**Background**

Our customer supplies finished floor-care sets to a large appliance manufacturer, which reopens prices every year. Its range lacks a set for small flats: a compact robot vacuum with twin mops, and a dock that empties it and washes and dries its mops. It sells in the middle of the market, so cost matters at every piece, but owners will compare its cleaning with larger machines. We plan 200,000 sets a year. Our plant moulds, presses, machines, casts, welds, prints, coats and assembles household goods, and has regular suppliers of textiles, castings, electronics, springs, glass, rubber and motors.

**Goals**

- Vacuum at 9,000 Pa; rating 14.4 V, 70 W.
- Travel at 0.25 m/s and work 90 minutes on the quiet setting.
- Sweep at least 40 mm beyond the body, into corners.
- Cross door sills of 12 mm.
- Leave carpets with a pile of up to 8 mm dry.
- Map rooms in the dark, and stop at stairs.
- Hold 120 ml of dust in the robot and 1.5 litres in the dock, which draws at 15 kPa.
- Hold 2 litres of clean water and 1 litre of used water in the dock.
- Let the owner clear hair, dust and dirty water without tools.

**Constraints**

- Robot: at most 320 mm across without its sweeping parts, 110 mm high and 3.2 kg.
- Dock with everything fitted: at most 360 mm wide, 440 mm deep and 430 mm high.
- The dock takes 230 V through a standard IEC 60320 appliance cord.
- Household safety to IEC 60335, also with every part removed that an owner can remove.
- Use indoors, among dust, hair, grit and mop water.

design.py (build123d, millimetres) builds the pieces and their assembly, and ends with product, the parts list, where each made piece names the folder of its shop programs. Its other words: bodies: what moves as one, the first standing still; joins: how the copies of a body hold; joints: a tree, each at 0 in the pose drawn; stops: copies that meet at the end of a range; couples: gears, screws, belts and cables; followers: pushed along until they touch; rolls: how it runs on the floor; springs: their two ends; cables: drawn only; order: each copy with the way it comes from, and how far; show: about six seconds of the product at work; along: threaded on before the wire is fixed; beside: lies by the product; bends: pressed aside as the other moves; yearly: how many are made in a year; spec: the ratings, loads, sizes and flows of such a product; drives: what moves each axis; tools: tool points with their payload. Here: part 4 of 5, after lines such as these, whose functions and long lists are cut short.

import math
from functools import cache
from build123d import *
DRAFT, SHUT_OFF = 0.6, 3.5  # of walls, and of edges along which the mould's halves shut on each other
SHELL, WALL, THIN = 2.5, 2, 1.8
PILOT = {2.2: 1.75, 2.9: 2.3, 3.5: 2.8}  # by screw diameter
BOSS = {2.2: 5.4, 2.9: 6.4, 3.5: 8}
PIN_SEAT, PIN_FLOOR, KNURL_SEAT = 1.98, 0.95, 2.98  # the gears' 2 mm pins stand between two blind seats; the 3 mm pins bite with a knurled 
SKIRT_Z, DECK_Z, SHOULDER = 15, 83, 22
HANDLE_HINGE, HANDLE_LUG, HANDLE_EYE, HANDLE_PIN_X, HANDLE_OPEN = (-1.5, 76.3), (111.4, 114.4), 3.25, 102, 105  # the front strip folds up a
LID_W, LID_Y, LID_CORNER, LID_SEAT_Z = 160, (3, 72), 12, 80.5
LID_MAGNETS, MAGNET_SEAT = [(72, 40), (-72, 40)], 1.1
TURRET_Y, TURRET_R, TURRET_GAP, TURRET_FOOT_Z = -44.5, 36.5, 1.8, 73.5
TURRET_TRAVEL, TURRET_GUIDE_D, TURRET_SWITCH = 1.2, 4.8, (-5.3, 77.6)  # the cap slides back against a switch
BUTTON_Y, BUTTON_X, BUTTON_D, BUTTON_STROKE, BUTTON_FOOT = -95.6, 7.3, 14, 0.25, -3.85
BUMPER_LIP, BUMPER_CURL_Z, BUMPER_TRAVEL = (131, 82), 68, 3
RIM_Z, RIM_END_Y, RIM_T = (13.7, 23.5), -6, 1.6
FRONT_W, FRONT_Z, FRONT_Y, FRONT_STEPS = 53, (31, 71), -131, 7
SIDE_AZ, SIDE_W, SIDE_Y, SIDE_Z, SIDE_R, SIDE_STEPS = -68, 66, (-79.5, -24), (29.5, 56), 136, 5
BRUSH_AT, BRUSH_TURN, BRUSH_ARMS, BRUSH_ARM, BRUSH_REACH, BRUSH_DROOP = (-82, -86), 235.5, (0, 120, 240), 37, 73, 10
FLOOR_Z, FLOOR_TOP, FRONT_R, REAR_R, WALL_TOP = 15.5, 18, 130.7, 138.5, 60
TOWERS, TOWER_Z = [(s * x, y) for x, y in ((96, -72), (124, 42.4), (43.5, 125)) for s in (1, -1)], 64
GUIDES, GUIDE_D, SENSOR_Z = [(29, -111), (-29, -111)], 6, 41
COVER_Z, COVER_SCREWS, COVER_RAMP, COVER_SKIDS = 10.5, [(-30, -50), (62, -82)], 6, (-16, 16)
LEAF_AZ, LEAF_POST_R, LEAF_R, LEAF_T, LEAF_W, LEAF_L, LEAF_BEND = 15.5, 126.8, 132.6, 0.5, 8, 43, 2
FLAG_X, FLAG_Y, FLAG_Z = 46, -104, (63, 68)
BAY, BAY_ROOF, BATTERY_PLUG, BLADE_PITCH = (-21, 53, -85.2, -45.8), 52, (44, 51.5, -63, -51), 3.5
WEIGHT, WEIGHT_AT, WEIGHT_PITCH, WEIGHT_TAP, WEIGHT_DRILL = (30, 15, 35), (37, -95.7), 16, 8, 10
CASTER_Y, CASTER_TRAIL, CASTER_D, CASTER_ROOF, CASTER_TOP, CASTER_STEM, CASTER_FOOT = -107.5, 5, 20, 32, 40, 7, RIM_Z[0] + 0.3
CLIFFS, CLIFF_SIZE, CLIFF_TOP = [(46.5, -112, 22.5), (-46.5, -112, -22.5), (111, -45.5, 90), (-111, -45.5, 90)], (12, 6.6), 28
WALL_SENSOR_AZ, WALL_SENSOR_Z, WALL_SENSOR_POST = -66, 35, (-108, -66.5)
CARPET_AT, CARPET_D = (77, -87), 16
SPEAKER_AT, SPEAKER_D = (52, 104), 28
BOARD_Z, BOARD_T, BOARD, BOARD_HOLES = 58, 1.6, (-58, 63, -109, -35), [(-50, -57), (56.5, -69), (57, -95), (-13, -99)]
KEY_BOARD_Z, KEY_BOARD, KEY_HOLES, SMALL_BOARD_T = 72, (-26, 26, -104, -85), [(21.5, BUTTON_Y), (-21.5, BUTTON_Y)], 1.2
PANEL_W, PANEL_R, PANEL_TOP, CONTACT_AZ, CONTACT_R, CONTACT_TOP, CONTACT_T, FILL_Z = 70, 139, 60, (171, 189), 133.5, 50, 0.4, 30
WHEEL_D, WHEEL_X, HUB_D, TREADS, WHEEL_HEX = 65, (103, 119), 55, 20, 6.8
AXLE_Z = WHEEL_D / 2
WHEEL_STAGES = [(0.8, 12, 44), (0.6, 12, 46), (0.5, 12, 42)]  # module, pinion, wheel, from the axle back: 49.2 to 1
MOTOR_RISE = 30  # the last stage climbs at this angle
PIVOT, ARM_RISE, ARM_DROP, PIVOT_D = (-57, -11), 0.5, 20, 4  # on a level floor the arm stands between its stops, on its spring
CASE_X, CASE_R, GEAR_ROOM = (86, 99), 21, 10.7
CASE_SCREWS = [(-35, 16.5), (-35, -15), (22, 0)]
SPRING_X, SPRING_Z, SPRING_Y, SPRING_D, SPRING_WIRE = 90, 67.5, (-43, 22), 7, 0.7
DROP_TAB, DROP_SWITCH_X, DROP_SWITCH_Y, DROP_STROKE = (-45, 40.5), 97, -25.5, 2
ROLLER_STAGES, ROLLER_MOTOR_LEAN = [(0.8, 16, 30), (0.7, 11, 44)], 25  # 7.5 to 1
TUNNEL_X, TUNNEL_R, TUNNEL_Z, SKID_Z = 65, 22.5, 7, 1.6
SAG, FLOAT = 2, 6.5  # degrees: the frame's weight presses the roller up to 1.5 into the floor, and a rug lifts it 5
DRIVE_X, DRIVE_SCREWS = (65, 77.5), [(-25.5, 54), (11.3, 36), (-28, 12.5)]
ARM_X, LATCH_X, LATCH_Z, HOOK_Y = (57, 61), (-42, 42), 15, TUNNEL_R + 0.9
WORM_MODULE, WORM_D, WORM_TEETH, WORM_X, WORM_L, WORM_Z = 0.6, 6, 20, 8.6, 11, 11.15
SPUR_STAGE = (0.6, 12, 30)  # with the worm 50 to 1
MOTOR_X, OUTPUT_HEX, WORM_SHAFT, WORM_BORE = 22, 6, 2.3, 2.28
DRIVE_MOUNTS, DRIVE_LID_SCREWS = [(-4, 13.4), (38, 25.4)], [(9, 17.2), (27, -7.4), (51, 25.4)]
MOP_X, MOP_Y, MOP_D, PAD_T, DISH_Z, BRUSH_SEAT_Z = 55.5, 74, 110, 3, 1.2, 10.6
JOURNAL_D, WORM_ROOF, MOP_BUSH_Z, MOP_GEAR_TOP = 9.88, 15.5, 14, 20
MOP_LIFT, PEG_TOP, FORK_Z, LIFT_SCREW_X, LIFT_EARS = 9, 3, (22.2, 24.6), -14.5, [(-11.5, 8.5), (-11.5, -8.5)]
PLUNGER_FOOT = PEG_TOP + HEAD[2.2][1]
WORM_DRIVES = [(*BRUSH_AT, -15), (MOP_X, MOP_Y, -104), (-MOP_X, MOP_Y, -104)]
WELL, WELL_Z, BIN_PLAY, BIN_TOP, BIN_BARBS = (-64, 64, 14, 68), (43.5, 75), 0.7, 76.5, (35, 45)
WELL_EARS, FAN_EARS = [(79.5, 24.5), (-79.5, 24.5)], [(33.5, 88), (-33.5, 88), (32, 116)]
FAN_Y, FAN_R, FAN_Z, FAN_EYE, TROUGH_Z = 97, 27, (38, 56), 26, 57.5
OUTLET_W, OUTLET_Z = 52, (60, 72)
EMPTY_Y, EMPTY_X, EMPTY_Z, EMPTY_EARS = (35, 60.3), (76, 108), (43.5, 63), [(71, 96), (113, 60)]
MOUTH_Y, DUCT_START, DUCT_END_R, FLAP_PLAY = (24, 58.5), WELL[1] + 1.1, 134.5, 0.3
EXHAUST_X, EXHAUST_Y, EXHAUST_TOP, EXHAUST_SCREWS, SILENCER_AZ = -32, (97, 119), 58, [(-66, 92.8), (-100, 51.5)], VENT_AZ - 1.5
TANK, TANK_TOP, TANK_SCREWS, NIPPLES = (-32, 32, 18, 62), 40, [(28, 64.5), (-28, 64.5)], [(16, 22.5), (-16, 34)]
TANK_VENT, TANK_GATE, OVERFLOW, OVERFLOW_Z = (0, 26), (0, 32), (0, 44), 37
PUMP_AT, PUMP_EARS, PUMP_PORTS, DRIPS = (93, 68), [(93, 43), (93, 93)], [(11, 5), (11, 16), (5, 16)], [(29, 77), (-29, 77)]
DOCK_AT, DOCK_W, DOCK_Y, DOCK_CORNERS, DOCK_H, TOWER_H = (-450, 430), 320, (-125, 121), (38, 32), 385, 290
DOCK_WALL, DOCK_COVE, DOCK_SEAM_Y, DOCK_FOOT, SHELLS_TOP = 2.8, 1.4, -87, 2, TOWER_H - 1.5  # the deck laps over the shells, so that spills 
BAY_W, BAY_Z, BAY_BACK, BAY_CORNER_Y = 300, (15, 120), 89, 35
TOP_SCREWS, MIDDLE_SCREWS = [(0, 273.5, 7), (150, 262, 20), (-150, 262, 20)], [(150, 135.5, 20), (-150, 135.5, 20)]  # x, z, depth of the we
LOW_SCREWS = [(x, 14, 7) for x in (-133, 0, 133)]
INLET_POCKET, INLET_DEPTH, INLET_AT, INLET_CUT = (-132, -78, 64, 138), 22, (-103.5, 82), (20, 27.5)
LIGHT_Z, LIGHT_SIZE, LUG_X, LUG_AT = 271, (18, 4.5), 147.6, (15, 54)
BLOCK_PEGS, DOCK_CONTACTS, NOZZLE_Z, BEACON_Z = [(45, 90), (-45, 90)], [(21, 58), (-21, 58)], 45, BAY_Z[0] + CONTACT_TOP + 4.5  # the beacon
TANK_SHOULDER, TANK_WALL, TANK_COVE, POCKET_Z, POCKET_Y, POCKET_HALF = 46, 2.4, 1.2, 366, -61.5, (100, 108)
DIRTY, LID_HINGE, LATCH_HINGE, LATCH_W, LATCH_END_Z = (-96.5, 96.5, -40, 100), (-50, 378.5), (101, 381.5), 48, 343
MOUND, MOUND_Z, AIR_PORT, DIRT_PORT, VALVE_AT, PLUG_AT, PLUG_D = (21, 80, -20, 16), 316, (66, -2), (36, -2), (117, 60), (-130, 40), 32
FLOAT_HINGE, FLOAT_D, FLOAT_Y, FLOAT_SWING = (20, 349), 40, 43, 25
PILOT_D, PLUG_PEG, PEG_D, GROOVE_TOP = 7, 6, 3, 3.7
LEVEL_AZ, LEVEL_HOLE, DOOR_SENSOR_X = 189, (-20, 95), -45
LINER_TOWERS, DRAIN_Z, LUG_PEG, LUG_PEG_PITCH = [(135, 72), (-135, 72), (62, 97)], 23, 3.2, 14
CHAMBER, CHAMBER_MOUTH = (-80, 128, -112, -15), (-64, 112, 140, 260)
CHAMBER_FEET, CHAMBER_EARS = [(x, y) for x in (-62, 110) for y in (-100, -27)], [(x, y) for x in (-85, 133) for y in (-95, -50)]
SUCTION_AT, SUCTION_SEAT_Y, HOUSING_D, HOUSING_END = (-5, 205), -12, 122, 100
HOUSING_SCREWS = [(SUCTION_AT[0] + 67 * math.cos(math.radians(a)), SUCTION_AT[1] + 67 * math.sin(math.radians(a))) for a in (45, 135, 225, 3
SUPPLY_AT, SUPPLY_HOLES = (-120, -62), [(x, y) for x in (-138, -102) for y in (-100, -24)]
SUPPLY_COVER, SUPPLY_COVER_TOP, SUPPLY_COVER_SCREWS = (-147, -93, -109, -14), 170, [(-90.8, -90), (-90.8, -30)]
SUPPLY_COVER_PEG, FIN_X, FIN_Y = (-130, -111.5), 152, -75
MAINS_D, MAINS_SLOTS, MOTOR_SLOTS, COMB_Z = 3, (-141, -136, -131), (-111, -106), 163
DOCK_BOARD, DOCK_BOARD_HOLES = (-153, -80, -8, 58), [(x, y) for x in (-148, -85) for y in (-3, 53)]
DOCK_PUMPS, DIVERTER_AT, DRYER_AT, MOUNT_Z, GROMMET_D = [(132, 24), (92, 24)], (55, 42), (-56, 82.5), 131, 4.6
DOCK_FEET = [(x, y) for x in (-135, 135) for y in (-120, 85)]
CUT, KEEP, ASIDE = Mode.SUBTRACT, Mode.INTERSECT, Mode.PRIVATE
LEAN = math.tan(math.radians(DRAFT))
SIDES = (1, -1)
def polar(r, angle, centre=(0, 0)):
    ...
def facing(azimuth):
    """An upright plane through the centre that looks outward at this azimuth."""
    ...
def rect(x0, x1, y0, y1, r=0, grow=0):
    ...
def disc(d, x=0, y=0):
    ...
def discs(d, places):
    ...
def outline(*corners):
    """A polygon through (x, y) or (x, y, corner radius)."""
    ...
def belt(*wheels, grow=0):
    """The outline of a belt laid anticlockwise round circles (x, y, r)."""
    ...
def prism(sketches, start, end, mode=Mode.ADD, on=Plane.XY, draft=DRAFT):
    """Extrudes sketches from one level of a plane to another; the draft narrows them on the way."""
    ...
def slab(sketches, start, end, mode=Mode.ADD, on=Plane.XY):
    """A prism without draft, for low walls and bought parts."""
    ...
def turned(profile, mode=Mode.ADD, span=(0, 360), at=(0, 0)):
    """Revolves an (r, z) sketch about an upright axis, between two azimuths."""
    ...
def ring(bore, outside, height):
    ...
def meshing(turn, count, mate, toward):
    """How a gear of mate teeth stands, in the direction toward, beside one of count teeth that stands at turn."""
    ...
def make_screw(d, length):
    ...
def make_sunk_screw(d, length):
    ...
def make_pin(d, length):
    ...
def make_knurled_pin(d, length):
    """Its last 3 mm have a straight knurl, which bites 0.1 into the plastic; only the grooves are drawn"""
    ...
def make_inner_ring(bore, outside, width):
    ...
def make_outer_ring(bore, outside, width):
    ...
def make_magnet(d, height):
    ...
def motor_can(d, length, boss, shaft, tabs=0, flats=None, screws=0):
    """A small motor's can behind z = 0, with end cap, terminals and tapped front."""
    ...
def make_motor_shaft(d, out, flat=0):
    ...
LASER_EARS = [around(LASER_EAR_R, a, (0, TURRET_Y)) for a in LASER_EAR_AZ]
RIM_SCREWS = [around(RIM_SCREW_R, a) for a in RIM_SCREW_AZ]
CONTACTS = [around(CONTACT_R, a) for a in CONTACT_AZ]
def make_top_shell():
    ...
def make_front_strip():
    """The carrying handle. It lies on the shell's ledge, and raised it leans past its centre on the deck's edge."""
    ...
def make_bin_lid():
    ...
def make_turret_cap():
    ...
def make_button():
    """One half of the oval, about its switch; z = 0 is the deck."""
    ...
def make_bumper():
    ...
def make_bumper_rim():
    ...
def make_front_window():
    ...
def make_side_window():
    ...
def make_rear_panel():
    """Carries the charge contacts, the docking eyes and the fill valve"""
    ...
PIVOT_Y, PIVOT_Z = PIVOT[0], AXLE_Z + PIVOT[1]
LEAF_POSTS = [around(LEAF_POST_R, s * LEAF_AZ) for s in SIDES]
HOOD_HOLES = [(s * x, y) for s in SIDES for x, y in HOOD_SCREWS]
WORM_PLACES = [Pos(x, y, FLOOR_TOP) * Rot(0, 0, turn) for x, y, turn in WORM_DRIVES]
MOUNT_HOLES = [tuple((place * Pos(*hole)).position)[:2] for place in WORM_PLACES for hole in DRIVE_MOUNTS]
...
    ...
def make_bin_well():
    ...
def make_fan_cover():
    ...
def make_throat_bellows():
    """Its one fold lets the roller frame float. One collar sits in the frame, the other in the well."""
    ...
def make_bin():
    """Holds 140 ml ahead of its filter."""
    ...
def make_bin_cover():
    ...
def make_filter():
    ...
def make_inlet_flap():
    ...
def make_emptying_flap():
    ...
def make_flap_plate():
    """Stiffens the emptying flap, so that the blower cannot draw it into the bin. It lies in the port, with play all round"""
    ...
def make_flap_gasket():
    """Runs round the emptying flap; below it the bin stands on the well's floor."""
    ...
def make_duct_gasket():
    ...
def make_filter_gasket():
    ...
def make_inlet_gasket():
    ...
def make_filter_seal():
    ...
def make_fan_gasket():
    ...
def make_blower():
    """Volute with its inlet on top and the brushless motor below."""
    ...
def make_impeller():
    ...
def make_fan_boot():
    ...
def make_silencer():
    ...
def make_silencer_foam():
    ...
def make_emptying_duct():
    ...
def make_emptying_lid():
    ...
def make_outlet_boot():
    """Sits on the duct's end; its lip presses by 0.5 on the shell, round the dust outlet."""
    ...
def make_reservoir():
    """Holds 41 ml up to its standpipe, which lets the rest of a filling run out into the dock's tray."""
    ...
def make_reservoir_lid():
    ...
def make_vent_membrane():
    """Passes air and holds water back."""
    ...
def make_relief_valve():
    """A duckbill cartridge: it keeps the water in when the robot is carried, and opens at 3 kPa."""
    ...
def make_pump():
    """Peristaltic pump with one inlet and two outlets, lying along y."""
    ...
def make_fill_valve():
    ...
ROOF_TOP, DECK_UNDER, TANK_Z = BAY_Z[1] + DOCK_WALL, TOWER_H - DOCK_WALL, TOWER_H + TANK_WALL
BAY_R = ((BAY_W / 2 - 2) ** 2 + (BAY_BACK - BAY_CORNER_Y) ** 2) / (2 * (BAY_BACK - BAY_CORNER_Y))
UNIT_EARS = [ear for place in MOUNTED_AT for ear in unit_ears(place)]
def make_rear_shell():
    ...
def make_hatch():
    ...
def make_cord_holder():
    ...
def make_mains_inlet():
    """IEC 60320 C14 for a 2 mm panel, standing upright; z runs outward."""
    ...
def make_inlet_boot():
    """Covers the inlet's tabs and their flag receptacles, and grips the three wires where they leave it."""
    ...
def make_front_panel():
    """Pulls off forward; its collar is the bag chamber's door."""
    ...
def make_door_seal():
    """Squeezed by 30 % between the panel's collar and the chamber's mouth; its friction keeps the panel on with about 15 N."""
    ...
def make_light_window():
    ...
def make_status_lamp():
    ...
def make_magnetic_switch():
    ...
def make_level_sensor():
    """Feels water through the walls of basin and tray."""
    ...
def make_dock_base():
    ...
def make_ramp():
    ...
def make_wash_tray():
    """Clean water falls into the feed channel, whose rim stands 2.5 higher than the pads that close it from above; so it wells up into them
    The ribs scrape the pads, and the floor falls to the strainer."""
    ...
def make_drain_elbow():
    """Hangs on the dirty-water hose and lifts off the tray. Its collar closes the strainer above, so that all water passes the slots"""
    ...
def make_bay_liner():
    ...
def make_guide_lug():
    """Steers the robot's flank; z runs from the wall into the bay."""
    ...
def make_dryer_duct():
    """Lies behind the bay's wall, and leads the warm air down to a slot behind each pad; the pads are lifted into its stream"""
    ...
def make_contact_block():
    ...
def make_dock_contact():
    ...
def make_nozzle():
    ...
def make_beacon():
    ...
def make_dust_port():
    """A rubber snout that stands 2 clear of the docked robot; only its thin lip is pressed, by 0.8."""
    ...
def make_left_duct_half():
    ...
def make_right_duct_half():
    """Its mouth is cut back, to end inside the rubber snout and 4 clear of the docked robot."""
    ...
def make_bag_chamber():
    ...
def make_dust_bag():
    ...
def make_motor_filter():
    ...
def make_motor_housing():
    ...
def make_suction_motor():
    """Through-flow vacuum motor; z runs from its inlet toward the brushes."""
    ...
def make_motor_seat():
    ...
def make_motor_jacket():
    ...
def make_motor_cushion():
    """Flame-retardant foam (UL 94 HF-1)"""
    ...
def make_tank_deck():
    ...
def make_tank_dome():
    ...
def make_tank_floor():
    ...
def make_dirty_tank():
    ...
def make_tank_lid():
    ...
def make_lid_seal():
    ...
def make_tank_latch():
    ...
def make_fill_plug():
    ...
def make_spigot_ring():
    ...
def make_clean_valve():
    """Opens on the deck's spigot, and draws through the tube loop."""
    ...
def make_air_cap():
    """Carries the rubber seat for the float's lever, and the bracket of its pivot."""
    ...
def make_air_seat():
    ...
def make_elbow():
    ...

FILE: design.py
FLOAT_Z, FLOAT_X, FLOAT_FOOT = 323, AIR_PORT[0] - 1.5, (MOUND[3] + 4.6 - 6.6 * LEAN, TANK_Z + 7.6)

def make_float():
    """In the empty tank its foot leans on the mound. Rising water lifts the drum: the magnet in the foot leaves the deck's sensor, and then the lever shuts the air port."""
    y, z = FLOAT_HINGE
    with BuildPart() as part:
        arms = [belt((FLOAT_Y, FLOAT_Z + 10, 6), (y + 9, z - 1, 3)), belt((y + 9, z - 1, 3), (y, z, 3.5)), belt((y, z + 0.5, 2), (*polar(27, 180 - FLOAT_SWING, (y, z + 0.5)), 2))]
        slab(arms + [belt((FLOAT_Y - 8, FLOAT_Z - 10, 4), (*FLOAT_FOOT, 3))], FLOAT_X, FLOAT_X + 3, on=Plane.YZ)
        paddle = belt(*[(*polar(r, 180 - FLOAT_SWING, (y, z + 0.5)), 2) for r in (17, 27)])
        for side in (-2.5, 5.5):
            prism(paddle, FLOAT_X, FLOAT_X + side, on=Plane.YZ, draft=0.6)
        prism(disc(9.2, *FLOAT_FOOT), FLOAT_X, FLOAT_X + 4.6, on=Plane.YZ)
        slab(disc(6.1, *FLOAT_FOOT), FLOAT_X + 4.6, FLOAT_X + 1.4, CUT, Plane.YZ)
        prism(disc(FLOAT_D, FLOAT_Y, FLOAT_Z), FLOAT_X, FLOAT_X + 16, on=Plane.YZ)
        prism(disc(FLOAT_D - 3.4, FLOAT_Y, FLOAT_Z), FLOAT_X + 16, FLOAT_X + 1.6, CUT, Plane.YZ)
        slab(disc(3.3, y, z), FLOAT_X, FLOAT_X + 3, CUT, Plane.YZ)
    return part.part


def make_float_weight():
    """A plain disc in the drum; with it the float shuts the air port at about 1.05 litres"""
    with BuildPart() as part:
        slab(disc(23), 0, 2)
    return part.part


def make_float_cover():
    with BuildPart() as part:
        turned(outline((0, 0), (16.9, 0), (16.9, -1.5), (18.2, -1.5), (18.2, 0), (19.8, 0), (19.8, 1.4), (5, 1.4), (4.6, 2.2), (0, 2.2)))
    return part.part


def eared(body, ears_at):
    """A bought unit with rubber grommets in its two ears; z = 0 is their underside."""
    with BuildPart() as part:
        add(body)
        slab(belt(*[(x, y, 4) for x, y in ears_at]), 0, 2)
        slab(discs(GROMMET_D, ears_at), 0, 2, CUT)
    return part.part


def make_dock_pump(relief=False):
    with BuildPart() as body:
        slab(disc(24.4, 0, 13), 21, -3, on=Plane.XZ)
        slab(rect(-13.5, 13.5, 0, 27, 6), -3, -21, on=Plane.XZ)
        slab(discs(5, [(6, 13), (-6, 13)]), 27, 35)
        if relief:
            slab(disc(7, 0, 7), 27, 32)
    return eared(body.part, [(0, -27), (0, 27)])


def make_diverter():
    with BuildPart() as body:
        slab(rect(-8, 8, -20, 0, 1), 0, 16)
        slab(disc(14, 0, 8), 0, -20, on=Plane.XZ)
        slab(discs(3.6, [(0, 4), (0, 10), (0, 16)]), 12, 22)
    return eared(body.part, [(0, -27), (0, 27)])


def make_dryer():
    with BuildPart() as body:
        slab([disc(42, 0, -6), rect(-17, 17, 0, 18, 2)], 0, 20)
        slab(rect(-17, 17, 4, 18, 2), 0, ROOF_TOP - MOUNT_Z)
        slab(rect(-15, 15, 6, 16, 2), 16, ROOF_TOP - MOUNT_Z, CUT)
        slab(disc(26, 0, -8), 20, 6, CUT)
    return eared(body.part, [(-26, 0), (26, 0)])


def make_spacer():
    with BuildPart() as part:
        high = MOUNT_Z - ROOF_TOP
        turned(outline((0, -DOCK_WALL), (1.3, -DOCK_WALL), (1.63, 0.5 - DOCK_WALL), (1.63, 0), (3, 0), (3, high), (1.63, high), (1.63, high + 2), (0.6, high + 4), (0, high + 4)))
    return part.part


def make_supply():
    with BuildPart() as part:
        slab(rect(-23, 23, -43, 43, 2), 0, BOARD_T)
        slab(rect(-13, 13, -12, 12, 1), BOARD_T, 26)
        slab([disc(16, 8, -25), disc(10, -10, 24), rect(-20, -17, -24, 14)], BOARD_T, 24)
        slab(rect(2, 17, 14, 33), BOARD_T, 17)  # relay
        slab([rect(-8, 8, s * 37, s * 42) for s in SIDES], BOARD_T, 11)
        slab(discs(3.2, [(x - SUPPLY_AT[0], y - SUPPLY_AT[1]) for x, y in SUPPLY_HOLES]), 0, BOARD_T, CUT)
    return part.part


def supply_room():
    x0, x1, front, back = SUPPLY_COVER
    return prism(rect(x0, x1, front, back + 10, 6, -THIN), ROOF_TOP, SUPPLY_COVER_TOP - THIN, ASIDE)


def make_supply_cover():
    """Keeps fingers off the mains when the front panel is off; the leads leave by its open rear, where two combs hold the mains wires fast."""
    with BuildPart() as part:
        prism(rect(*SUPPLY_COVER, 6) + rect(*SUPPLY_COVER[:2], SUPPLY_COVER[3] - 10, SUPPLY_COVER[3]), ROOF_TOP, SUPPLY_COVER_TOP)
        prism(discs(BOSS[2.9], SUPPLY_COVER_SCREWS), ROOF_TOP, ROOF_TOP + 9)
        slab(disc(7, *SUPPLY_COVER_PEG), ROOF_TOP, ROOF_TOP + THIN)  # ear and peg that hold the side away from the screws
        slab(disc(PEG_D + 0.06, *SUPPLY_COVER_PEG), ROOF_TOP, BAY_Z[1])
        add(supply_room(), mode=CUT)
        slab(rect(*SUPPLY_COVER[:2], SUPPLY_COVER[3] - 0.5, 0), ROOF_TOP, SUPPLY_COVER_TOP, CUT)
        for slots in (MAINS_SLOTS, MOTOR_SLOTS):
            back = SUPPLY_COVER[3]
            prism(rect(slots[0] - 4.6, slots[-1] + 4.6, back - 3.5, back - 1.5), SUPPLY_COVER_TOP - 1, COMB_Z - 3.5)
            prism([rect(x - MAINS_D / 2 - 0.06, x + MAINS_D / 2 + 0.06, back - 5, back) for x in slots], COMB_Z - 3.5, COMB_Z + MAINS_D / 2, CUT)
        prism(discs(PILOT[2.9], SUPPLY_COVER_SCREWS), ROOF_TOP, ROOF_TOP + 7.4, CUT)
    return part.part


def make_dock_board():
    return board(DOCK_BOARD, BOARD_T, DOCK_BOARD_HOLES, 3.2)


def make_foot():
    with BuildPart() as part:
        Cone(5.05, 6, DOCK_FOOT, align=(Align.CENTER, Align.CENTER, Align.MAX))
    return part.part


# ---- Where the copies stand
def across(x, y, z, turn=0, way=1):
    """A place whose z runs along +x or -x, turned from +y toward +z."""
    return Plane((x, y, z), x_dir=(0, *polar(1, turn)), z_dir=(way, 0, 0)).location


def along(x, y, z, way=1):
    """A place whose z runs along +y or -y."""
    return Plane((x, y, z), x_dir=(-way, 0, 0), z_dir=(0, way, 0)).location


def on_arms(piece, x, places=((0, 0),), turn=0):
    return [across(s * x, u, AXLE_Z + v, turn, s) * piece for s in SIDES for u, v in places]


def on_top(piece, places, z):
    return [Pos(x, y, z) * piece for x, y in places]


def from_below(piece, places, z):
    return [Pos(x, y, z) * Rot(180, 0, 0) * piece for x, y in places]


def in_drives(piece, places, drives=slice(None)):
    return [drive * place * piece for drive in WORM_PLACES[drives] for place in places]


def in_dock(copies):
    return [AT_DOCK * copy for copy in copies]


def at_suction(y):
    return AT_DOCK * along(SUCTION_AT[0], y, SUCTION_AT[1])


def chamber_back(z):
    return CHAMBER[3] - (DECK_UNDER - z) * LEAN


def outward(azimuth, r, z):
    return Rot(0, 0, azimuth + 180) * Pos(0, r, z)


THIRD_TURN = meshing(0, WHEEL_STAGES[0][2], WHEEL_STAGES[0][1], 180)
SECOND_TURN = meshing(THIRD_TURN, WHEEL_STAGES[1][2], WHEEL_STAGES[1][1], 180)
PINION_TURN = meshing(SECOND_TURN, WHEEL_STAGES[2][2], WHEEL_STAGES[2][1], 180 - MOTOR_RISE)
IDLER_TURN = meshing(0, ROLLER_STAGES[0][2], ROLLER_STAGES[0][1], 90)
ROLLER_PINION_TURN = meshing(IDLER_TURN, ROLLER_STAGES[1][2], ROLLER_STAGES[1][1], 90 - ROLLER_MOTOR_LEAN)
OUTPUT_TURN = BRUSH_TURN - WORM_DRIVES[0][2]
WORM_WHEEL_TURN = meshing(OUTPUT_TURN, SPUR_STAGE[2], SPUR_STAGE[1], 0)
WORM_TURN = -360 * (WORM_X + WORM_L - PINION_X) / WORM_LEAD - WORM_TEETH * (WORM_WHEEL_TURN - 90)
OUTPUT, BRUSH, MOPS = Rot(0, 0, OUTPUT_TURN), slice(0, 1), slice(1, 3)
IN_ARM, IN_ROLLER = Pos(0, 0, AXLE_Z) * Plane.YZ.location, Plane.YZ.location
WORM_MOTOR = across(MOTOR_X, WORM_Y, WORM_Z, 0, -1)
AT_TURRET, AT_CASTER, AT_FAN, AT_ROLLER = Pos(0, TURRET_Y), Pos(0, CASTER_Y), Pos(0, FAN_Y), Pos(0, *ROLLER)
AT_BRUSH, AT_DOCK = Pos(*BRUSH_AT) * Rot(0, 0, BRUSH_TURN), Pos(*DOCK_AT)
KEYS, KEY_Z = [(s * BUTTON_X, BUTTON_Y) for s in SIDES], KEY_BOARD_Z + SMALL_BOARD_T
DROP_SWITCHES = [(s * DROP_SWITCH_X, DROP_SWITCH_Y) for s in SIDES]
FLAP_PLATE_Z = emptying_port().bounding_box().min.Y + FLAP_PLAY
AT_LEVEL_SENSOR = Pos(0, BAY_BACK - BAY_R, 7.8) * facing(LEVEL_AZ).location * Pos(0, 0, BAY_R - 2.47) * Rot(DRAFT, 0, 0)
AT_TURRET_SWITCH = Pos(-DROP_PLUNGER_Z, *TURRET_SWITCH) * Rot(0, 90, 0)


if __name__ == "__main__":
    screw, short_screw, small_screw, motor_screw = make_screw(2.9, 9.5), make_screw(2.9, 6.5), make_screw(2.2, 6.5), make_screw(2.5, 5)
    gear_pin, small_bush, button, row, tuft, cliff = make_pin(2, 14), ring(4, 7, 4), make_button(), make_roller_blade(), make_brush_tuft(), make_cliff_sensor()
    spring, contact, dock_screw, sunk_screw, magnetic_switch = make_wheel_spring(), make_charge_contact(), make_screw(3.5, 13), make_sunk_screw(2.9, 9.5), make_magnetic_switch()
    assembly = Compound(children=[
        make_chassis(),  # Chassis-1
        make_top_shell(),  # Top shell-1
        make_front_strip(),  # Front strip-1
        *[across(s * HANDLE_LUG[1], *HANDLE_HINGE, 0, -s) * make_knurled_pin(3, 12) for s in SIDES],  # Handle pin
        make_bin_lid(),  # Bin lid-1
        *on_top(make_magnet(6, 1), LID_MAGNETS, LID_SEAT_Z - MAGNET_SEAT),  # Seat magnet
        *on_top(make_magnet(6, 1), LID_MAGNETS, LID_SEAT_Z + MAGNET_SEAT - 1),  # Lid magnet
        AT_TURRET * make_turret_cap(),  # Turret cap-1
        AT_TURRET_SWITCH * make_drop_switch(),  # Turret switch-1
        AT_TURRET_SWITCH * make_turret_plunger(),  # Turret plunger-1
        *[Pos(*key, DECK_Z) * Rot(0, 0, turn) * button for key, turn in zip(KEYS, (0, 180))],  # Button
        make_bumper(),  # Bumper-1
        make_bumper_rim(),  # Bumper rim-1
        along(0, FRONT_Y, 0, -1) * make_front_window(),  # Front window-1
        Rot(0, 0, SIDE_AZ) * make_side_window(),  # Side window-1
        *from_below(make_screw(2.2, 9.5), RIM_SCREWS, RIM_Z[0]),  # Rim screw
        outward(LEAF_AZ, LEAF_R, WALL_TOP) * make_left_leaf(),  # Left leaf-1
        outward(-LEAF_AZ, LEAF_R, WALL_TOP) * make_right_leaf(),  # Right leaf-1
        *on_top(short_screw, LEAF_POSTS, WALL_TOP + LEAF_T),  # Leaf screw
        *from_below(screw, TOWERS, TOWER_Z - WALL),  # Shell screw
        make_bottom_cover(),  # Bottom cover-1
        *from_below(make_screw(2.9, 13), GUIDES + COVER_SCREWS, COVER_Z),  # Bottom screw
        Pos(*BAY_MIDDLE, COVER_Z + SHELL + 18.7) * make_battery(),  # Battery-1
        Pos(BAY_MIDDLE[0] - 2, BAY_MIDDLE[1], BAY_ROOF - 2.5) * make_battery_pad(),  # Battery pad-1
        make_battery_plug(),  # Battery plug-1
        Pos(*WEIGHT_AT, FLOOR_TOP) * make_balance_weight(),  # Balance weight-1
        *from_below(make_screw(3, 8), WEIGHT_SCREWS, FLOOR_Z),  # Weight screw
        AT_CASTER * make_caster_fork(),  # Caster fork-1
        across(0, CASTER_Y + CASTER_TRAIL, CASTER_D / 2) * make_caster_wheel(),  # Caster wheel-1
        across(-9, CASTER_Y + CASTER_TRAIL, CASTER_D / 2) * make_knurled_pin(3, 18),  # Caster pin-1
        Pos(0, CASTER_Y, CASTER_TOP + 0.3) * ring(3.2, 9, 0.8),  # Caster washer-1
        Pos(0, CASTER_Y, CASTER_TOP + 1.1) * screw,  # Caster screw-1
        IN_ARM * make_left_gear_case(),  # Left gear case-1
        IN_ARM * make_right_gear_case(),  # Right gear case-1
        IN_ARM * make_left_gear_cover(),  # Left gear cover-1
        IN_ARM * make_right_gear_cover(),  # Right gear cover-1
        *on_arms(small_screw, CASE_X[1] + WALL, CASE_SCREWS),  # Gear cover screw
        *on_arms(motor_can(24, 30, 8, 2, screws=8), CASE_X[0], [MOTOR], 90 - MOTOR_RISE),  # Wheel motor
        *on_arms(make_motor_shaft(2, 7.5, 5.15), CASE_X[0], [MOTOR], PINION_TURN),  # Wheel motor shaft
        *on_arms(motor_screw, CASE_X[0] + WALL, MOTOR_SCREWS),  # Wheel motor screw
        *on_arms(make_wheel_pinion(), GEAR_X, [MOTOR], PINION_TURN),  # Wheel pinion
        *on_arms(make_second_gear(), GEAR_X, [SECOND], SECOND_TURN),  # Second gear
        *on_arms(make_third_gear(), GEAR_X, [THIRD], THIRD_TURN),  # Third gear
        *on_arms(make_axle_gear(), GEAR_X),  # Axle gear
        *on_arms(gear_pin, CASE_X[0] + PIN_FLOOR, [SECOND, THIRD]),  # Gear pin
        *on_arms(small_bush, CASE_X[0] + 0.5),  # Axle bush
        *on_arms(make_outer_ring(8, 16, 5), CASE_X[1]),  # Axle bearing outer
        *on_arms(make_inner_ring(8, 16, 5), CASE_X[1]),  # Axle bearing inner
        *on_arms(make_wheel_hub(), WHEEL_X[0]),  # Wheel hub
        *on_arms(make_tyre(), WHEEL_X[0]),  # Tyre
        *on_arms(screw, WHEEL_X[0] + 12),  # Wheel screw
        *on_arms(make_knurled_pin(PIVOT_D, 24), 81.5, [PIVOT]),  # Arm pin
        make_left_wheel_hood(),  # Left wheel hood-1
        make_right_wheel_hood(),  # Right wheel hood-1
        *from_below(screw, HOOD_HOLES, FLOOR_Z),  # Hood screw
        *[along(s * SPRING_X, SPRING_Y[0], SPRING_Z) * spring for s in SIDES],  # Wheel spring
        *on_top(make_drop_switch(), DROP_SWITCHES, DROP_SWITCH_Z),  # Drop switch
        *on_top(make_drop_plunger(), DROP_SWITCHES, DROP_SWITCH_Z),  # Drop plunger
        make_roller_frame(),  # Roller frame-1
        make_roller_guard(),  # Roller guard-1
        make_floor_lip(),  # Floor lip-1
        *on_arms(make_knurled_pin(3, 10), ARM_X[0] - 1.5, [PIVOT]),  # Frame pin
        AT_ROLLER * make_roller_core(),  # Roller core-1
        *[AT_ROLLER * Rot(turn, 0, 0) * row for turn in (0, 180)],  # Roller blade
        *[AT_ROLLER * Rot(turn, 0, 0) * row for turn in (90, 270)],  # Bristle strip
        across(CAP_X, *ROLLER) * make_roller_cap(),  # Roller cap-1
        across(CAP_X + 1, *ROLLER) * make_outer_ring(4, 13, 5),  # Cap bearing outer-1
        across(CAP_X + 1, *ROLLER) * make_inner_ring(4, 13, 5),  # Cap bearing inner-1
        IN_ROLLER * make_roller_case(),  # Roller case-1
        IN_ROLLER * make_roller_case_cover(),  # Roller case cover-1
        *[across(DRIVE_X[1] + THIN, *at) * small_screw for at in DRIVE_SCREWS],  # Roller cover screw
        *[across(TUNNEL_X - 3.2 + (at[1] - 2.1 - TUNNEL_Z) * LEAN, *at, 0, -1) * make_screw(2.2, 9.5) for at in DRIVE_SCREWS[:2]],  # Roller case screw
        across(DRIVE_X[0], *ROLLER_MOTOR, -ROLLER_MOTOR_LEAN) * motor_can(27.7, 37.8, 10, 2.3, 5, screws=8),  # Roller motor-1
        across(DRIVE_X[0], *ROLLER_MOTOR, ROLLER_PINION_TURN) * make_motor_shaft(2.3, 12, 5.5),  # Roller motor shaft-1
        *[across(DRIVE_X[0] + WALL, *at) * motor_screw for at in ROLLER_MOTOR_SCREWS],  # Roller motor screw
        across(DRIVE_X[1] - 6, *ROLLER_MOTOR, ROLLER_PINION_TURN) * make_roller_pinion(),  # Roller pinion-1
        across(DRIVE_X[0] + WALL + 0.15, *IDLER, IDLER_TURN) * make_roller_idler(),  # Roller idler-1
        across(DRIVE_X[0] + PIN_FLOOR, *IDLER) * gear_pin,  # Idler pin-1
        across(DRIVE_X[0] + WALL, *ROLLER) * make_roller_gear(),  # Roller gear-1
        across(DRIVE_X[0] - 2, *ROLLER) * make_outer_ring(12, 18, 4),  # Roller bearing outer-1
        across(DRIVE_X[0] - 2, *ROLLER) * make_inner_ring(12, 18, 4),  # Roller bearing inner-1
        *in_drives(make_worm_case(), [Pos()]),  # Worm case
        *in_drives(make_worm_cover(), [Pos()], BRUSH),  # Worm cover
        *in_drives(make_mop_cover(), [Pos()], MOPS),  # Mop cover
        *in_drives(small_screw, [Pos(*at, WORM_Z + WALL) for at in DRIVE_LID_SCREWS]),  # Worm cover screw
        *from_below(sunk_screw, MOUNT_HOLES, FLOOR_Z),  # Worm case screw
        *in_drives(motor_can(24.2, 30.8, 8, WORM_SHAFT, 3.5, flats=18.3), [WORM_MOTOR]),  # Worm motor
        *in_drives(make_motor_shaft(WORM_SHAFT, 10), [WORM_MOTOR]),  # Worm motor shaft
        *in_drives(make_worm(), [across(WORM_X + WORM_L, WORM_Y, WORM_Z, 180, -1) * Rot(0, 0, WORM_TURN)]),  # Worm
        *in_drives(make_worm_wheel(), [Pos(PINION_X, 0) * Rot(0, 0, WORM_WHEEL_TURN)]),  # Worm wheel
        *in_drives(gear_pin, [Pos(PINION_X, 0, 1)]),  # Worm wheel pin
        *in_drives(make_output_gear(), [OUTPUT], BRUSH),  # Output gear
        *in_drives(make_mop_gear(), [OUTPUT], MOPS),  # Mop gear
        *in_drives(ring(10, 13, 4), [Pos(0, 0, -1)]),  # Lower bush
        *in_drives(small_bush, [Pos(0, 0, WORM_ROOF - 4)], BRUSH),  # Upper bush
        *in_drives(ring(10, 13, 4), [Pos(0, 0, MOP_BUSH_Z)], MOPS),  # Mop bush
        *in_drives(ring(9.95, 14.04, 2), [Pos(0, 0, -4)]),  # Output seal
        *in_drives(make_lift_slide(), [Pos()], MOPS),  # Lift slide
        *in_drives(make_lift_carriage(), [Pos()], MOPS),  # Lift carriage
        *in_drives(small_screw, [Pos(*at, WORM_ROOF + WALL + 2) for at in LIFT_EARS], MOPS),  # Lift screw
        *in_drives(make_mop_plunger(), [OUTPUT], MOPS),  # Mop plunger
        *in_drives(make_magnet(4, 3), [Pos(0, 0, PLUNGER_FOOT)], MOPS),  # Mop magnet
        *in_drives(make_mop_plate(), [Pos(0, 0, -FLOOR_TOP) * OUTPUT], MOPS),  # Mop plate
        *in_drives(small_screw, [Pos(0, 0, PEG_TOP)], MOPS),  # Mop keeper
        *in_drives(make_mop_pad(), [Pos(0, 0, -FLOOR_TOP)], MOPS),  # Mop pad
        AT_BRUSH * make_side_brush(),  # Side brush-1
        *[AT_BRUSH * brush_arm_plane(turn).location * tuft for turn in BRUSH_ARMS],  # Brush tuft
        *from_below(make_screw(2.2, 16), [BRUSH_AT], BRUSH_SEAT_Z),  # Brush screw
        make_bin_well(),  # Bin well-1
        make_throat_bellows(),  # Throat bellows-1
        make_fan_cover(),  # Fan cover-1
        *on_top(screw, WELL_EARS, WELL_Z[1]),  # Well screw
        *on_top(screw, FAN_EARS, WELL_Z[1] + THIN),  # Fan cover screw
        make_bin(),  # Bin-1
        make_bin_cover(),  # Bin cover-1
        Pos(0, FILTER_Y, BIN_FLOOR + 1.5) * make_filter(),  # Filter-1
        along(0, FILTER_Y + 4, BIN_FLOOR + 1.5) * make_filter_seal(),  # Filter seal-1
        along(0, WELL[2] + bin_wall(BIN_FLOOR + 0.1), BIN_FLOOR + 0.1, -1) * Rot(DRAFT, 0, 0) * make_inlet_gasket(),  # Inlet gasket-1
        along(0, WELL[2] + bin_wall(BIN_FLOOR + 2) + 1.5, BIN_FLOOR + 1.7) * Rot(-DRAFT, 0, 0) * make_inlet_flap(),  # Inlet flap-1
        across(WELL[1] - bin_wall(BIN_FLOOR + 1), sum(MOUTH_Y) / 2, BIN_FLOOR + 1) * Rot(DRAFT, 0, 0) * make_emptying_flap(),  # Emptying flap-1
        across(WELL[1] - bin_wall(FLAP_PLATE_Z), sum(MOUTH_Y) / 2, FLAP_PLATE_Z) * Rot(DRAFT, 180, 0) * make_flap_plate(),  # Flap plate-1
        across(WELL[1] - bin_wall(BIN_FLOOR + 0.1), sum(MOUTH_Y) / 2, BIN_FLOOR + 0.1) * Rot(DRAFT, 0, 0) * make_flap_gasket(),  # Flap gasket-1
        along(0, WELL[3] - bin_wall(OUTLET_Z[0] - 4), OUTLET_Z[0] - 4) * Rot(DRAFT, 0, 0) * make_filter_gasket(),  # Filter gasket-1
        AT_FAN * make_blower(),  # Blower-1
        AT_FAN * make_impeller(),  # Impeller-1
        AT_FAN * Pos(0, 0, FLOOR_TOP) * make_fan_boot(),  # Fan boot-1
        AT_FAN * Pos(0, 0, FAN_Z[1]) * make_fan_gasket(),  # Fan gasket-1
        make_silencer(),  # Silencer-1

        facing(SILENCER_AZ).location * Pos(0, FLOOR_TOP + 0.5, 124.4) * make_silencer_foam(),  # Silencer foam-1
        *from_below(sunk_screw, EXHAUST_SCREWS, FLOOR_Z),  # Silencer screw
        make_emptying_duct(),  # Emptying duct-1
        make_emptying_lid(),  # Emptying lid-1
        across(WELL[1] - (WELL_Z[1] - EMPTY_Z[0]) * LEAN, sum(MOUTH_Y) / 2, EMPTY_Z[0]) * Rot(DRAFT, 0, 0) * make_duct_gasket(),  # Duct gasket-1
        make_outlet_boot(),  # Outlet boot-1
        *on_top(screw, EMPTY_EARS, EMPTY_Z[1]),  # Duct screw
        make_reservoir(),  # Reservoir-1
        make_reservoir_lid(),  # Reservoir lid-1
        Pos(*TANK_VENT, TANK_TOP + 1.6) * make_vent_membrane(),  # Vent membrane-1
        Pos(*OVERFLOW, FLOOR_TOP) * make_relief_valve(),  # Relief valve-1
        *from_below(sunk_screw, TANK_SCREWS, FLOOR_Z),  # Reservoir screw
        Pos(*PUMP_AT, FLOOR_TOP) * make_pump(),  # Pump-1
        *on_top(screw, PUMP_EARS, FLOOR_TOP + 10),  # Pump screw
        make_rear_panel(),  # Rear panel-1
        along(0, PANEL_R + 0.8, FILL_Z) * make_fill_valve(),  # Fill valve-1
        *[outward(azimuth, PANEL_R, CONTACT_TOP) * contact for azimuth in CONTACT_AZ],  # Charge contact
        Pos(0, 0, CONTACT_TOP + CONTACT_T) * make_rear_board(),  # Rear board-1
        *on_top(screw, CONTACTS, CONTACT_TOP + CONTACT_T + SMALL_BOARD_T),  # Contact screw
        *from_below(screw, CONTACTS, FLOOR_Z),  # Panel screw
        Pos(0, 0, BOARD_Z) * make_main_board(),  # Main board-1
        *on_top(screw, BOARD_HOLES, BOARD_Z + BOARD_T),  # Board screw
        *on_top(make_light_gate(), [(s * FLAG_X, FLAG_Y + 1) for s in SIDES], BOARD_Z + BOARD_T),  # Light gate
        Pos(0, 0, KEY_BOARD_Z) * make_key_board(),  # Key board-1
        *from_below(small_screw, KEY_HOLES, KEY_BOARD_Z),  # Key board screw
        *on_top(make_key_switch(), KEYS, KEY_Z),  # Key switch
        *on_top(make_key_plunger(), KEYS, KEY_Z),  # Key plunger
        AT_TURRET * make_laser_base(),  # Laser base-1
        AT_TURRET * make_laser_head(),  # Laser head-1
        *from_below(screw, LASER_EARS, TURRET_FOOT_Z - 2),  # Laser screw
        *[Pos(x, y, CLIFF_TOP) * Rot(0, 0, turn) * cliff for x, y, turn in CLIFFS],  # Cliff sensor
        Pos(*CARPET_AT, CLIFF_TOP) * make_carpet_sensor(),  # Carpet sensor-1
        make_front_sensor(),  # Front sensor-1
        *on_top(screw, GUIDES, SENSOR_Z + 2),  # Front sensor screw
        make_wall_sensor(),  # Wall sensor-1
        Pos(*WALL_SENSOR_POST, WALL_SENSOR_Z + 2) * screw,  # Wall sensor screw-1
        Pos(*SPEAKER_AT, FLOOR_TOP) * make_speaker(),  # Speaker-1
        AT_DOCK * make_dock_base(),  # Dock base-1
        *in_dock(on_top(make_foot(), DOCK_FEET, DOCK_FOOT)),  # Dock foot
        AT_DOCK * make_ramp(),  # Ramp-1
        AT_DOCK * make_wash_tray(),  # Wash tray-1
        AT_DOCK * make_drain_elbow(),  # Drain elbow-1
        AT_DOCK * AT_LEVEL_SENSOR * make_level_sensor(),  # Level sensor-1
        AT_DOCK * make_bay_liner(),  # Bay liner-1
        AT_DOCK * make_dryer_duct(),  # Dryer duct-1
        *in_dock(on_top(dock_screw, LINER_TOWERS, BAY_Z[0] + DOCK_WALL)),  # Liner screw
        *in_dock(across(s * LUG_X, *LUG_AT, 0, -s) * make_guide_lug() for s in SIDES),  # Guide lug
        AT_DOCK * make_contact_block(),  # Contact block-1
        *in_dock(along(x, BAY_BACK - 2, z, -1) * make_dock_contact() for x, z in DOCK_CONTACTS),  # Dock contact
        AT_DOCK * along(0, BAY_BACK - 1, NOZZLE_Z, -1) * make_nozzle(),  # Refill nozzle-1
        AT_DOCK * along(0, BAY_BACK - 3.6, BEACON_Z, -1) * make_beacon(),  # Beacon-1
        AT_DOCK * make_dust_port(),  # Dust port-1
        AT_DOCK * make_left_duct_half(),  # Left duct half-1
        AT_DOCK * make_right_duct_half(),  # Right duct half-1
        AT_DOCK * make_bag_chamber(),  # Bag chamber-1
        *in_dock(from_below(dock_screw, CHAMBER_FEET, BAY_Z[1])),  # Chamber screw
        AT_DOCK * make_dust_bag(),  # Dust bag-1
        AT_DOCK * along(SUCTION_AT[0], chamber_back(SUCTION_AT[1] - 35) - DOCK_WALL, SUCTION_AT[1] - 35, -1) * Rot(-DRAFT, 0, 0) * make_motor_filter(),  # Motor filter-1
        AT_DOCK * make_motor_housing(),  # Motor housing-1
        *in_dock(along(x, SUCTION_SEAT_Y + 9, z) * dock_screw for x, z in HOUSING_SCREWS),  # Housing screw
        at_suction(-11) * make_suction_motor(),  # Suction motor-1
        at_suction(chamber_back(SUCTION_AT[1]) - 0.3) * make_motor_seat(),  # Motor seat-1
        at_suction(10) * make_motor_jacket(),  # Motor jacket-1
        at_suction(HOUSING_END - 8.5) * make_motor_cushion(),  # Motor cushion-1
        AT_DOCK * Pos(*DOCK_PUMPS[0], MOUNT_Z) * make_dock_pump(),  # Water pump-1
        AT_DOCK * Pos(*DOCK_PUMPS[1], MOUNT_Z) * make_dock_pump(relief=True),  # Air pump-1
        AT_DOCK * Pos(*DIVERTER_AT, MOUNT_Z) * make_diverter(),  # Diverter valve-1
        AT_DOCK * Pos(*DRYER_AT, MOUNT_Z) * make_dryer(),  # Dryer-1
        *in_dock(on_top(screw, UNIT_EARS, MOUNT_Z + 2)),  # Unit screw
        AT_DOCK * Pos(*SUPPLY_AT, MOUNT_Z) * make_supply(),  # Power supply-1
        AT_DOCK * make_supply_cover(),  # Supply cover-1
        *in_dock(from_below(screw, SUPPLY_COVER_SCREWS, BAY_Z[1])),  # Supply cover screw
        AT_DOCK * Pos(0, 0, MOUNT_Z) * make_dock_board(),  # Dock board-1
        *in_dock(on_top(make_spacer(), SUPPLY_HOLES + DOCK_BOARD_HOLES, ROOF_TOP)),  # Board spacer
        AT_DOCK * make_tank_deck(),  # Tank deck-1
        *in_dock(on_top(dock_screw, CHAMBER_EARS, TOWER_H)),  # Deck screw
        *in_dock(on_top(make_spigot_ring(), [AIR_PORT, DIRT_PORT], MOUND_Z + 2.35)),  # Spigot ring
        AT_DOCK * Pos(AIR_PORT[0] + 1.5, FLOAT_FOOT[0], DECK_UNDER) * Rot(180, 0, 180) * magnetic_switch,  # Tank sensor-1
        AT_DOCK * make_rear_shell(),  # Rear shell-1
        *in_dock(along(x, DOCK_Y[1] - depth, z) * dock_screw for x, z, depth in TOP_SCREWS + MIDDLE_SCREWS + LOW_SCREWS),  # Rear screw
        AT_DOCK * make_hatch(),  # Hatch-1
        AT_DOCK * make_cord_holder(),  # Cord holder-1
        AT_DOCK * along(INLET_AT[0], DOCK_Y[1] - INLET_DEPTH, INLET_AT[1]) * make_mains_inlet(),  # Mains inlet-1
        AT_DOCK * along(INLET_AT[0], DOCK_Y[1] - INLET_DEPTH, INLET_AT[1]) * make_inlet_boot(),  # Inlet boot-1
        AT_DOCK * make_front_panel(),  # Front panel-1
        AT_DOCK * along(0, CHAMBER[2] + 3.8, 0, -1) * make_door_seal(),  # Door seal-1
        AT_DOCK * make_light_window(),  # Light window-1
        AT_DOCK * along(0, CHAMBER[2] + (DECK_UNDER - LIGHT_Z) * LEAN, LIGHT_Z, -1) * Rot(DRAFT, 0, 0) * make_status_lamp(),  # Status lamp-1
        AT_DOCK * along(DOOR_SENSOR_X, CHAMBER[2] + (DECK_UNDER - LIGHT_Z) * LEAN, LIGHT_Z, -1) * Rot(DRAFT, 0, 180) * magnetic_switch,  # Door sensor-1
        AT_DOCK * along(DOOR_SENSOR_X, DOCK_Y[0] + DOCK_WALL, LIGHT_Z) * make_magnet(6, 1),  # Door magnet-1
        AT_DOCK * make_tank_floor(),  # Tank floor-1
        AT_DOCK * make_tank_dome(),  # Tank dome-1
        AT_DOCK * make_dirty_tank(),  # Dirty tank-1
        AT_DOCK * make_tank_lid(),  # Tank lid-1
        AT_DOCK * Pos(0, 0, POCKET_Z) * make_lid_seal(),  # Lid seal-1
        AT_DOCK * make_tank_latch(),  # Tank latch-1
        *in_dock(across(s * 79, *LID_HINGE, 0, -s) * make_knurled_pin(3, 14) for s in SIDES),  # Lid pin
        *in_dock(across(s * 16, *LATCH_HINGE, 0, s) * make_knurled_pin(3, 14) for s in SIDES),  # Latch pin
        AT_DOCK * make_fill_plug(),  # Fill plug-1
        AT_DOCK * Pos(*VALVE_AT, TANK_Z) * make_clean_valve(),  # Clean valve-1
        AT_DOCK * make_air_cap(),  # Air cap-1
        AT_DOCK * Pos(*AIR_PORT, FLOAT_HINGE[1] - 2.5) * make_air_seat(),  # Air seat-1
        AT_DOCK * make_elbow(),  # Elbow-1
        AT_DOCK * make_float(),  # Float-1
        AT_DOCK * across(FLOAT_X + 1.6, FLOAT_Y, FLOAT_Z) * make_float_weight(),  # Float weight-1
        AT_DOCK * across(FLOAT_X + 16, FLOAT_Y, FLOAT_Z) * make_float_cover(),  # Float cover-1
        AT_DOCK * across(FLOAT_X + 1.4, *FLOAT_FOOT) * make_magnet(6, 3),  # Float magnet-1
        AT_DOCK * across(AIR_PORT[0] - 6, *FLOAT_HINGE) * make_knurled_pin(3, 12),  # Float pin-1
    ])


# ---- The product
WHITE, BLACK, GREY, NATURAL, DARK = "#f4f5f7 plastic", "black plastic", "#d4d6da plastic", "#efeadb plastic", "#0c0c0e plastic"
UP, DOWN, LEFT, RIGHT, FRONT, BACK = [0, 0, 1], [0, 0, -1], [1, 0, 0], [-1, 0, 0], [0, -1, 0], [0, 1, 0]


def made(material, finish, *names, **words):
    return {name: {"folder": name.lower().replace(" ", "_"), "material": material, "finish": finish, **words} for name in names}


def standard(size, *names):
    return {name: {"bought": size} for name in names}


def bought(what, material, finish, grams, **words):
    return {"bought": what, "material": material, "finish": finish, "grams": grams, **words}


def knurled_pin(d, length):
    return bought(f"stainless pin {d} x {length}, knurled at one end", "stainless steel 304", "stainless steel", round(0.0062 * d * d * length, 1))


def unit(what, fixed, moving):
    """A bought unit that moves: (name, material, finish, grams) of its two parts."""
    return {part[0]: bought(what, *part[1:4], **(part[4] if len(part) > 4 else {})) for part in (fixed, moving)}


def each(name, last, first=1):
    return [f"{name}-{k}" for k in range(first, last + 1)]


def nth(k, *names):
    return [f"{name}-{k}" for name in names]


def put(copies, way=None, travel=40, **words):
    return {"put": [copies] if isinstance(copies, str) else copies, **({"from": way, "travel": travel} if way else {}), **words}


def group(name, first, *steps):
    return {"group": name, "steps": [put(first), *steps]}


def hinge(name, on, at, axis, **words):
    return {"name": name, "type": "hinge", "on": on, "moves": name, "at": list(at), "axis": list(axis), **words}


def slide(name, on, at, axis, span, **words):
    return {"name": name, "type": "slide", "on": on, "moves": name, "at": list(at), "axis": axis, "range": span, **words}


def geared(follows, drive, stage, follower, driver):
    return {"follows": follows, "drive": drive, "ratio": -stage[2] / stage[1], "between": [follower, driver]}


def joined(how, holder, *copies):
    return [[copy, holder, how] for copy in copies]


TAPPED = {"threads": [{"male": False, "d": 2.5, "pitch": 0.45, "from": [s * 8, 0, 0], "to": [s * 8, 0, -5]} for s in SIDES]}
pieces = {
    **made("PC-ABS", BLACK, "Chassis", "Bottom cover", "Bin well", "Fan cover", "Silencer"),
    **made("PC-ABS", WHITE, "Top shell", "Front strip", "Bin lid", "Turret cap", "Button", "Rear panel", "Bumper"),
    **made("PC-ABS", GREY, "Bumper rim"),
    **made("PC", DARK, "Front window", "Side window"),
    **made("ABS", BLACK, "Roller guard", "Flap plate"),
    **made("acetal (POM)", BLACK, "Caster fork"),
    **made("PBT-GF30", BLACK, "Roller core", "Mop plunger"),
    **made("PA6-GF30", BLACK, "Roller frame", "Left wheel hood", "Right wheel hood"),
    **made("PBT-GF30", "dark grey plastic", "Left gear case", "Right gear case", "Left gear cover", "Right gear cover", "Roller case", "Roller case cover", "Worm case", "Worm cover", "Mop cover"),
    **made("ABS", "clear", "Bin", "Bin cover", "Emptying duct", "Emptying lid"),
    **made("ABS", "#27407a plastic", "Mop plate"),
    **made("acetal (POM)", NATURAL, "Wheel pinion", "Third gear", "Roller pinion", "Roller gear", "Output gear", "Mop gear", "Roller cap"),
    **made("PA6", NATURAL, "Second gear", "Axle gear", "Roller idler", "Worm wheel"),
    **made("PA6", BLACK, "Caster wheel"),
    **made("acetal (POM)", "grey plastic", "Wheel hub"),
    **made("PP", NATURAL, "Reservoir", "Reservoir lid"),
    **made("TPU", "#2a2a2c plastic", "Tyre", "Side brush"),
    **made("rubber NR", "#2f62b5 rubber", "Roller blade"),
    **made("rubber EPDM", "black rubber", "Throat bellows", "Fan boot", "Inlet flap", "Emptying flap", "Floor lip", "Outlet boot"),
    **made("foam", "dark grey foam", "Battery pad", "Filter seal", "Inlet gasket", "Filter gasket", "Fan gasket", "Flap gasket", "Duct gasket", "Silencer foam"),
    **made("felt", "#e8e8e6 felt", "Mop pad"),
    **made("brass C360", "brass", "Worm"),
    **made("mild steel S235", "zinc steel", "Balance weight"),
    **made("stainless spring steel 301", "stainless steel", "Left leaf", "Right leaf", flexible=True),
    **made("phosphor bronze", "gold", "Charge contact"),
    **made("stainless steel 304", "stainless steel", "Wheel spring"),
    **made("FR4", "green", "Main board", "Key board", "Rear board"),
    **standard("TAPPING 2.9x9.5", "Shell screw", "Caster screw", "Wheel screw", "Hood screw", "Well screw", "Fan cover screw", "Duct screw",
               "Pump screw", "Contact screw", "Panel screw", "Board screw", "Laser screw", "Front sensor screw", "Wall sensor screw"),
    **{name: bought("countersunk tapping screw ISO 7050 ST2.9 x 9.5", "steel", "zinc steel", 0.4, threads=[{"male": True, "d": 2.9, "pitch": -1.1, "from": [0, 0, -1.6], "to": [0, 0, -9.5]}])
       for name in ("Worm case screw", "Silencer screw", "Reservoir screw")},
    **standard("TAPPING 2.9x6.5", "Leaf screw"),
    **standard("ISO7045 M3x8", "Weight screw"),
    **standard("TAPPING 2.9x13", "Bottom screw"),
    **standard("TAPPING 2.2x6.5", "Gear cover screw", "Roller cover screw", "Worm cover screw", "Lift screw", "Mop keeper", "Key board screw"),
    **standard("TAPPING 2.2x9.5", "Rim screw", "Roller case screw"),
    **standard("TAPPING 2.2x16", "Brush screw"),
    **standard("ISO7045 M2.5x5", "Wheel motor screw", "Roller motor screw"),  # precoated with threadlocker
    **standard("ISO2338 2x14", "Gear pin", "Idler pin", "Worm wheel pin"),
    "Frame pin": knurled_pin(3, 10),
    "Handle pin": knurled_pin(3, 12),
    "Caster pin": knurled_pin(3, 18),
    "Arm pin": knurled_pin(PIVOT_D, 24),
    **standard("MAGNET 4x3", "Mop magnet"),
    **standard("MAGNET 6x1", "Seat magnet", "Lid magnet"),
    **unit("ball bearing 688-2RS, 8 x 16 x 5", ("Axle bearing outer", "steel", "steel", 2.4), ("Axle bearing inner", "steel", "steel", 1.4)),
    **unit("ball bearing 624-2RS, 4 x 13 x 5", ("Cap bearing outer", "steel", "steel", 2.2), ("Cap bearing inner", "steel", "steel", 0.9)),
    **unit("ball bearing 6701-2RS, 12 x 18 x 4", ("Roller bearing outer", "steel", "steel", 2), ("Roller bearing inner", "steel", "steel", 1.1)),
    **unit("brushless motor 2430 with Hall sensors and driver, 14.4 V, 6 W, 5400 rpm", ("Wheel motor", "steel", "zinc steel", 60, TAPPED), ("Wheel motor shaft", "steel", "steel", 0.5)),
    **unit("brushed DC motor RS-385 with long shaft, 14.4 V, 8 mN m, 9500 rpm", ("Roller motor", "steel", "zinc steel", 75, TAPPED), ("Roller motor shaft", "steel", "steel", 0.7)),
    **unit("brushed DC motor FK-280 with flats, 14.4 V, 4 mN m, 9000 rpm", ("Worm motor", "steel", "zinc steel", 41.5), ("Worm motor shaft", "steel", "steel", 0.5)),
    **unit("brushless blower motor with centrifugal impeller and driver, 14.4 V, 45 W, 52000 rpm, 9000 Pa", ("Blower", "PC", BLACK, 135), ("Impeller", "PC", "grey plastic", 15)),
    **unit("laser scanner on a brushless direct-drive motor, with contactless power, 5 V, 2 W", ("Laser base", "PC", BLACK, 72), ("Laser head", "PC", DARK, 48)),
    **unit("subminiature microswitch 12.8 x 6.5 x 5.8 with hinged lever, 1 A", ("Drop switch", "PBT", BLACK, 0.5), ("Drop plunger", "stainless steel", "stainless steel", 0.05)),
    **unit("subminiature microswitch 12.8 x 6.5 x 5.8 with hinged lever, 1 N, 0.1 A", ("Turret switch", "PBT", BLACK, 0.5), ("Turret plunger", "stainless steel", "stainless steel", 0.05)),
    **unit("micro linear actuator: lead screw slide with N20 gearmotor, forked carriage and end switches, 14.4 V, 1 W, stroke 9, 15 N", ("Lift slide", "steel", "zinc steel", 16), ("Lift carriage", "acetal", NATURAL, 1)),
    **unit("SMD key switch 6 mm square, 5 high, 1.6 N", ("Key switch", "PA6", BLACK, 0.2), ("Key plunger", "PA6", BLACK, 0.05)),
    "Axle bush": bought("sintered bush 4 x 7 x 4", "bronze", "bronze", 0.7),
    "Upper bush": bought("sintered bush 4 x 7 x 4", "bronze", "bronze", 0.7),
    "Lower bush": bought("sintered bush 10 x 13 x 4", "bronze", "bronze", 1.5),
    "Mop bush": bought("sintered bush 10 x 13 x 4", "bronze", "bronze", 1.5),
    "Output seal": bought("shaft seal 10 x 14 x 2", "rubber NBR", "black rubber", 0.2),
    "Caster washer": bought("large washer ISO 7093 M3", "steel", "zinc steel", 0.35),
    "Bristle strip": bought("nylon bristle strip, 12 high", "PA6", BLACK, 1.5, flexible=True),
    "Brush tuft": bought("nylon bristle tuft, 48 long", "PA6", "#141414 plastic", 0.3, flexible=True),
    "Battery": bought("lithium-ion battery pack 4S1P 18650, 14.4 V, 3200 mAh, with protection, thermistor and a three-pole blade socket", "steel", "#3a6fb0 plastic", 210),
    "Battery plug": bought("snap-in three-pole blade connector for battery packs, 10 A", "PA6", BLACK, 1.2),
    "Filter": bought("pleated washable filter 58 x 27 x 8", "paper", "white paper", 5),
    "Pump": bought("peristaltic pump 14.4 V, 1.5 W, two outlets", "PP", "grey plastic", 48),
    "Vent membrane": bought("weldable vent membrane 8 mm on a PP fleece", "PP", "white plastic", 0.02),
    "Relief valve": bought("duckbill relief valve 6 mm, opens at 3 kPa", "silicone", "white rubber", 0.1),
    "Fill valve": bought("check valve 9 mm with 4 mm barb", "ABS", "grey plastic", 1),
    "Light gate": bought("slotted optical switch ITR9608, 5 mm gap", "PC", BLACK, 0.6),
    "Cliff sensor": bought("infrared cliff sensor module 3.3 V", "PC", "#30343c plastic", 2),
    "Carpet sensor": bought("ultrasonic carpet sensor 16 mm, 3.3 V", "aluminium", "aluminium", 5),
    "Front sensor": bought("line laser obstacle sensor module with camera, 5 V, 1 W", "PC", DARK, 25),
    "Wall sensor": bought("infrared wall distance sensor module 3.3 V", "PC", DARK, 4),
    "Speaker": bought("voice speaker 28 mm, 8 ohm, 1 W", "steel", "zinc steel", 6),
}
bodies = {
    "chassis": ["Chassis-1"],
    "bumper": nth(1, "Bumper", "Bumper rim", "Front window", "Side window") + each("Rim screw", 6),
    "handle": ["Front strip-1"],
    "turret": ["Turret cap-1"],
    "turret switch": ["Turret plunger-1"],
    "caster": nth(1, "Caster fork", "Caster pin", "Caster washer", "Caster screw"),
    "caster wheel": ["Caster wheel-1"],
    "roller frame": nth(1, "Roller frame", "Roller guard", "Floor lip", "Roller cap", "Cap bearing inner", "Roller case", "Roller case cover", "Roller motor", "Idler pin", "Roller bearing outer")
    + each("Roller cover screw", 3) + each("Roller case screw", 2) + each("Roller motor screw", 2),
    "roller": nth(1, "Roller core", "Cap bearing outer", "Roller gear", "Roller bearing inner") + each("Roller blade", 2) + each("Bristle strip", 2),
    "roller idler": ["Roller idler-1"],
    "roller rotor": ["Roller motor shaft-1", "Roller pinion-1"],
    "fan": ["Impeller-1"],
    "laser": ["Laser head-1"],
    "bin lid": ["Bin lid-1", *each("Lid magnet", 2)],
    "bin": nth(1, "Bin", "Bin cover", "Filter", "Filter seal", "Inlet flap", "Emptying flap", "Flap plate", "Inlet gasket", "Filter gasket", "Flap gasket"),
}
joints = [
    slide("bumper", "chassis", (0, GUIDES[0][1], RIM_Z[0] + 1), BACK, [0, BUMPER_TRAVEL]),
    hinge("handle", "chassis", (0, *HANDLE_HINGE), RIGHT, range=[0, HANDLE_OPEN], holds_by="hand"),
    slide("turret", "chassis", (0, TURRET_Y, TURRET_FOOT_Z + 0.75), BACK, [0, TURRET_TRAVEL]),
    slide("turret switch", "chassis", (0, *TURRET_SWITCH), BACK, [0, TURRET_TRAVEL + 0.2]),
    hinge("caster", "chassis", (0, CASTER_Y, CASTER_ROOF + 4), UP),
    hinge("caster wheel", "caster", (0, CASTER_Y + CASTER_TRAIL, CASTER_D / 2), LEFT),
    hinge("roller frame", "chassis", (0, PIVOT_Y, PIVOT_Z), LEFT, range=[-SAG, FLOAT], holds_by="load", lifted=True),
    hinge("roller", "roller frame", (0, *ROLLER), LEFT),
    hinge("roller idler", "roller frame", (DRIVE_X[0] + 7, *IDLER), LEFT),
    hinge("roller rotor", "roller frame", (DRIVE_X[0], *ROLLER_MOTOR), LEFT),
    hinge("fan", "chassis", (0, FAN_Y, FAN_Z[0]), UP),
    hinge("laser", "chassis", (0, TURRET_Y, 75), UP),
    slide("bin lid", "chassis", (0, sum(LID_Y) / 2, LID_SEAT_Z), UP, [0, 70], loose=True),
    slide("bin", "chassis", (0, sum(WELL[2:]) / 2, BIN_FLOOR + 15), UP, [0, 45], loose=True, after={"bin lid": 70}),
]
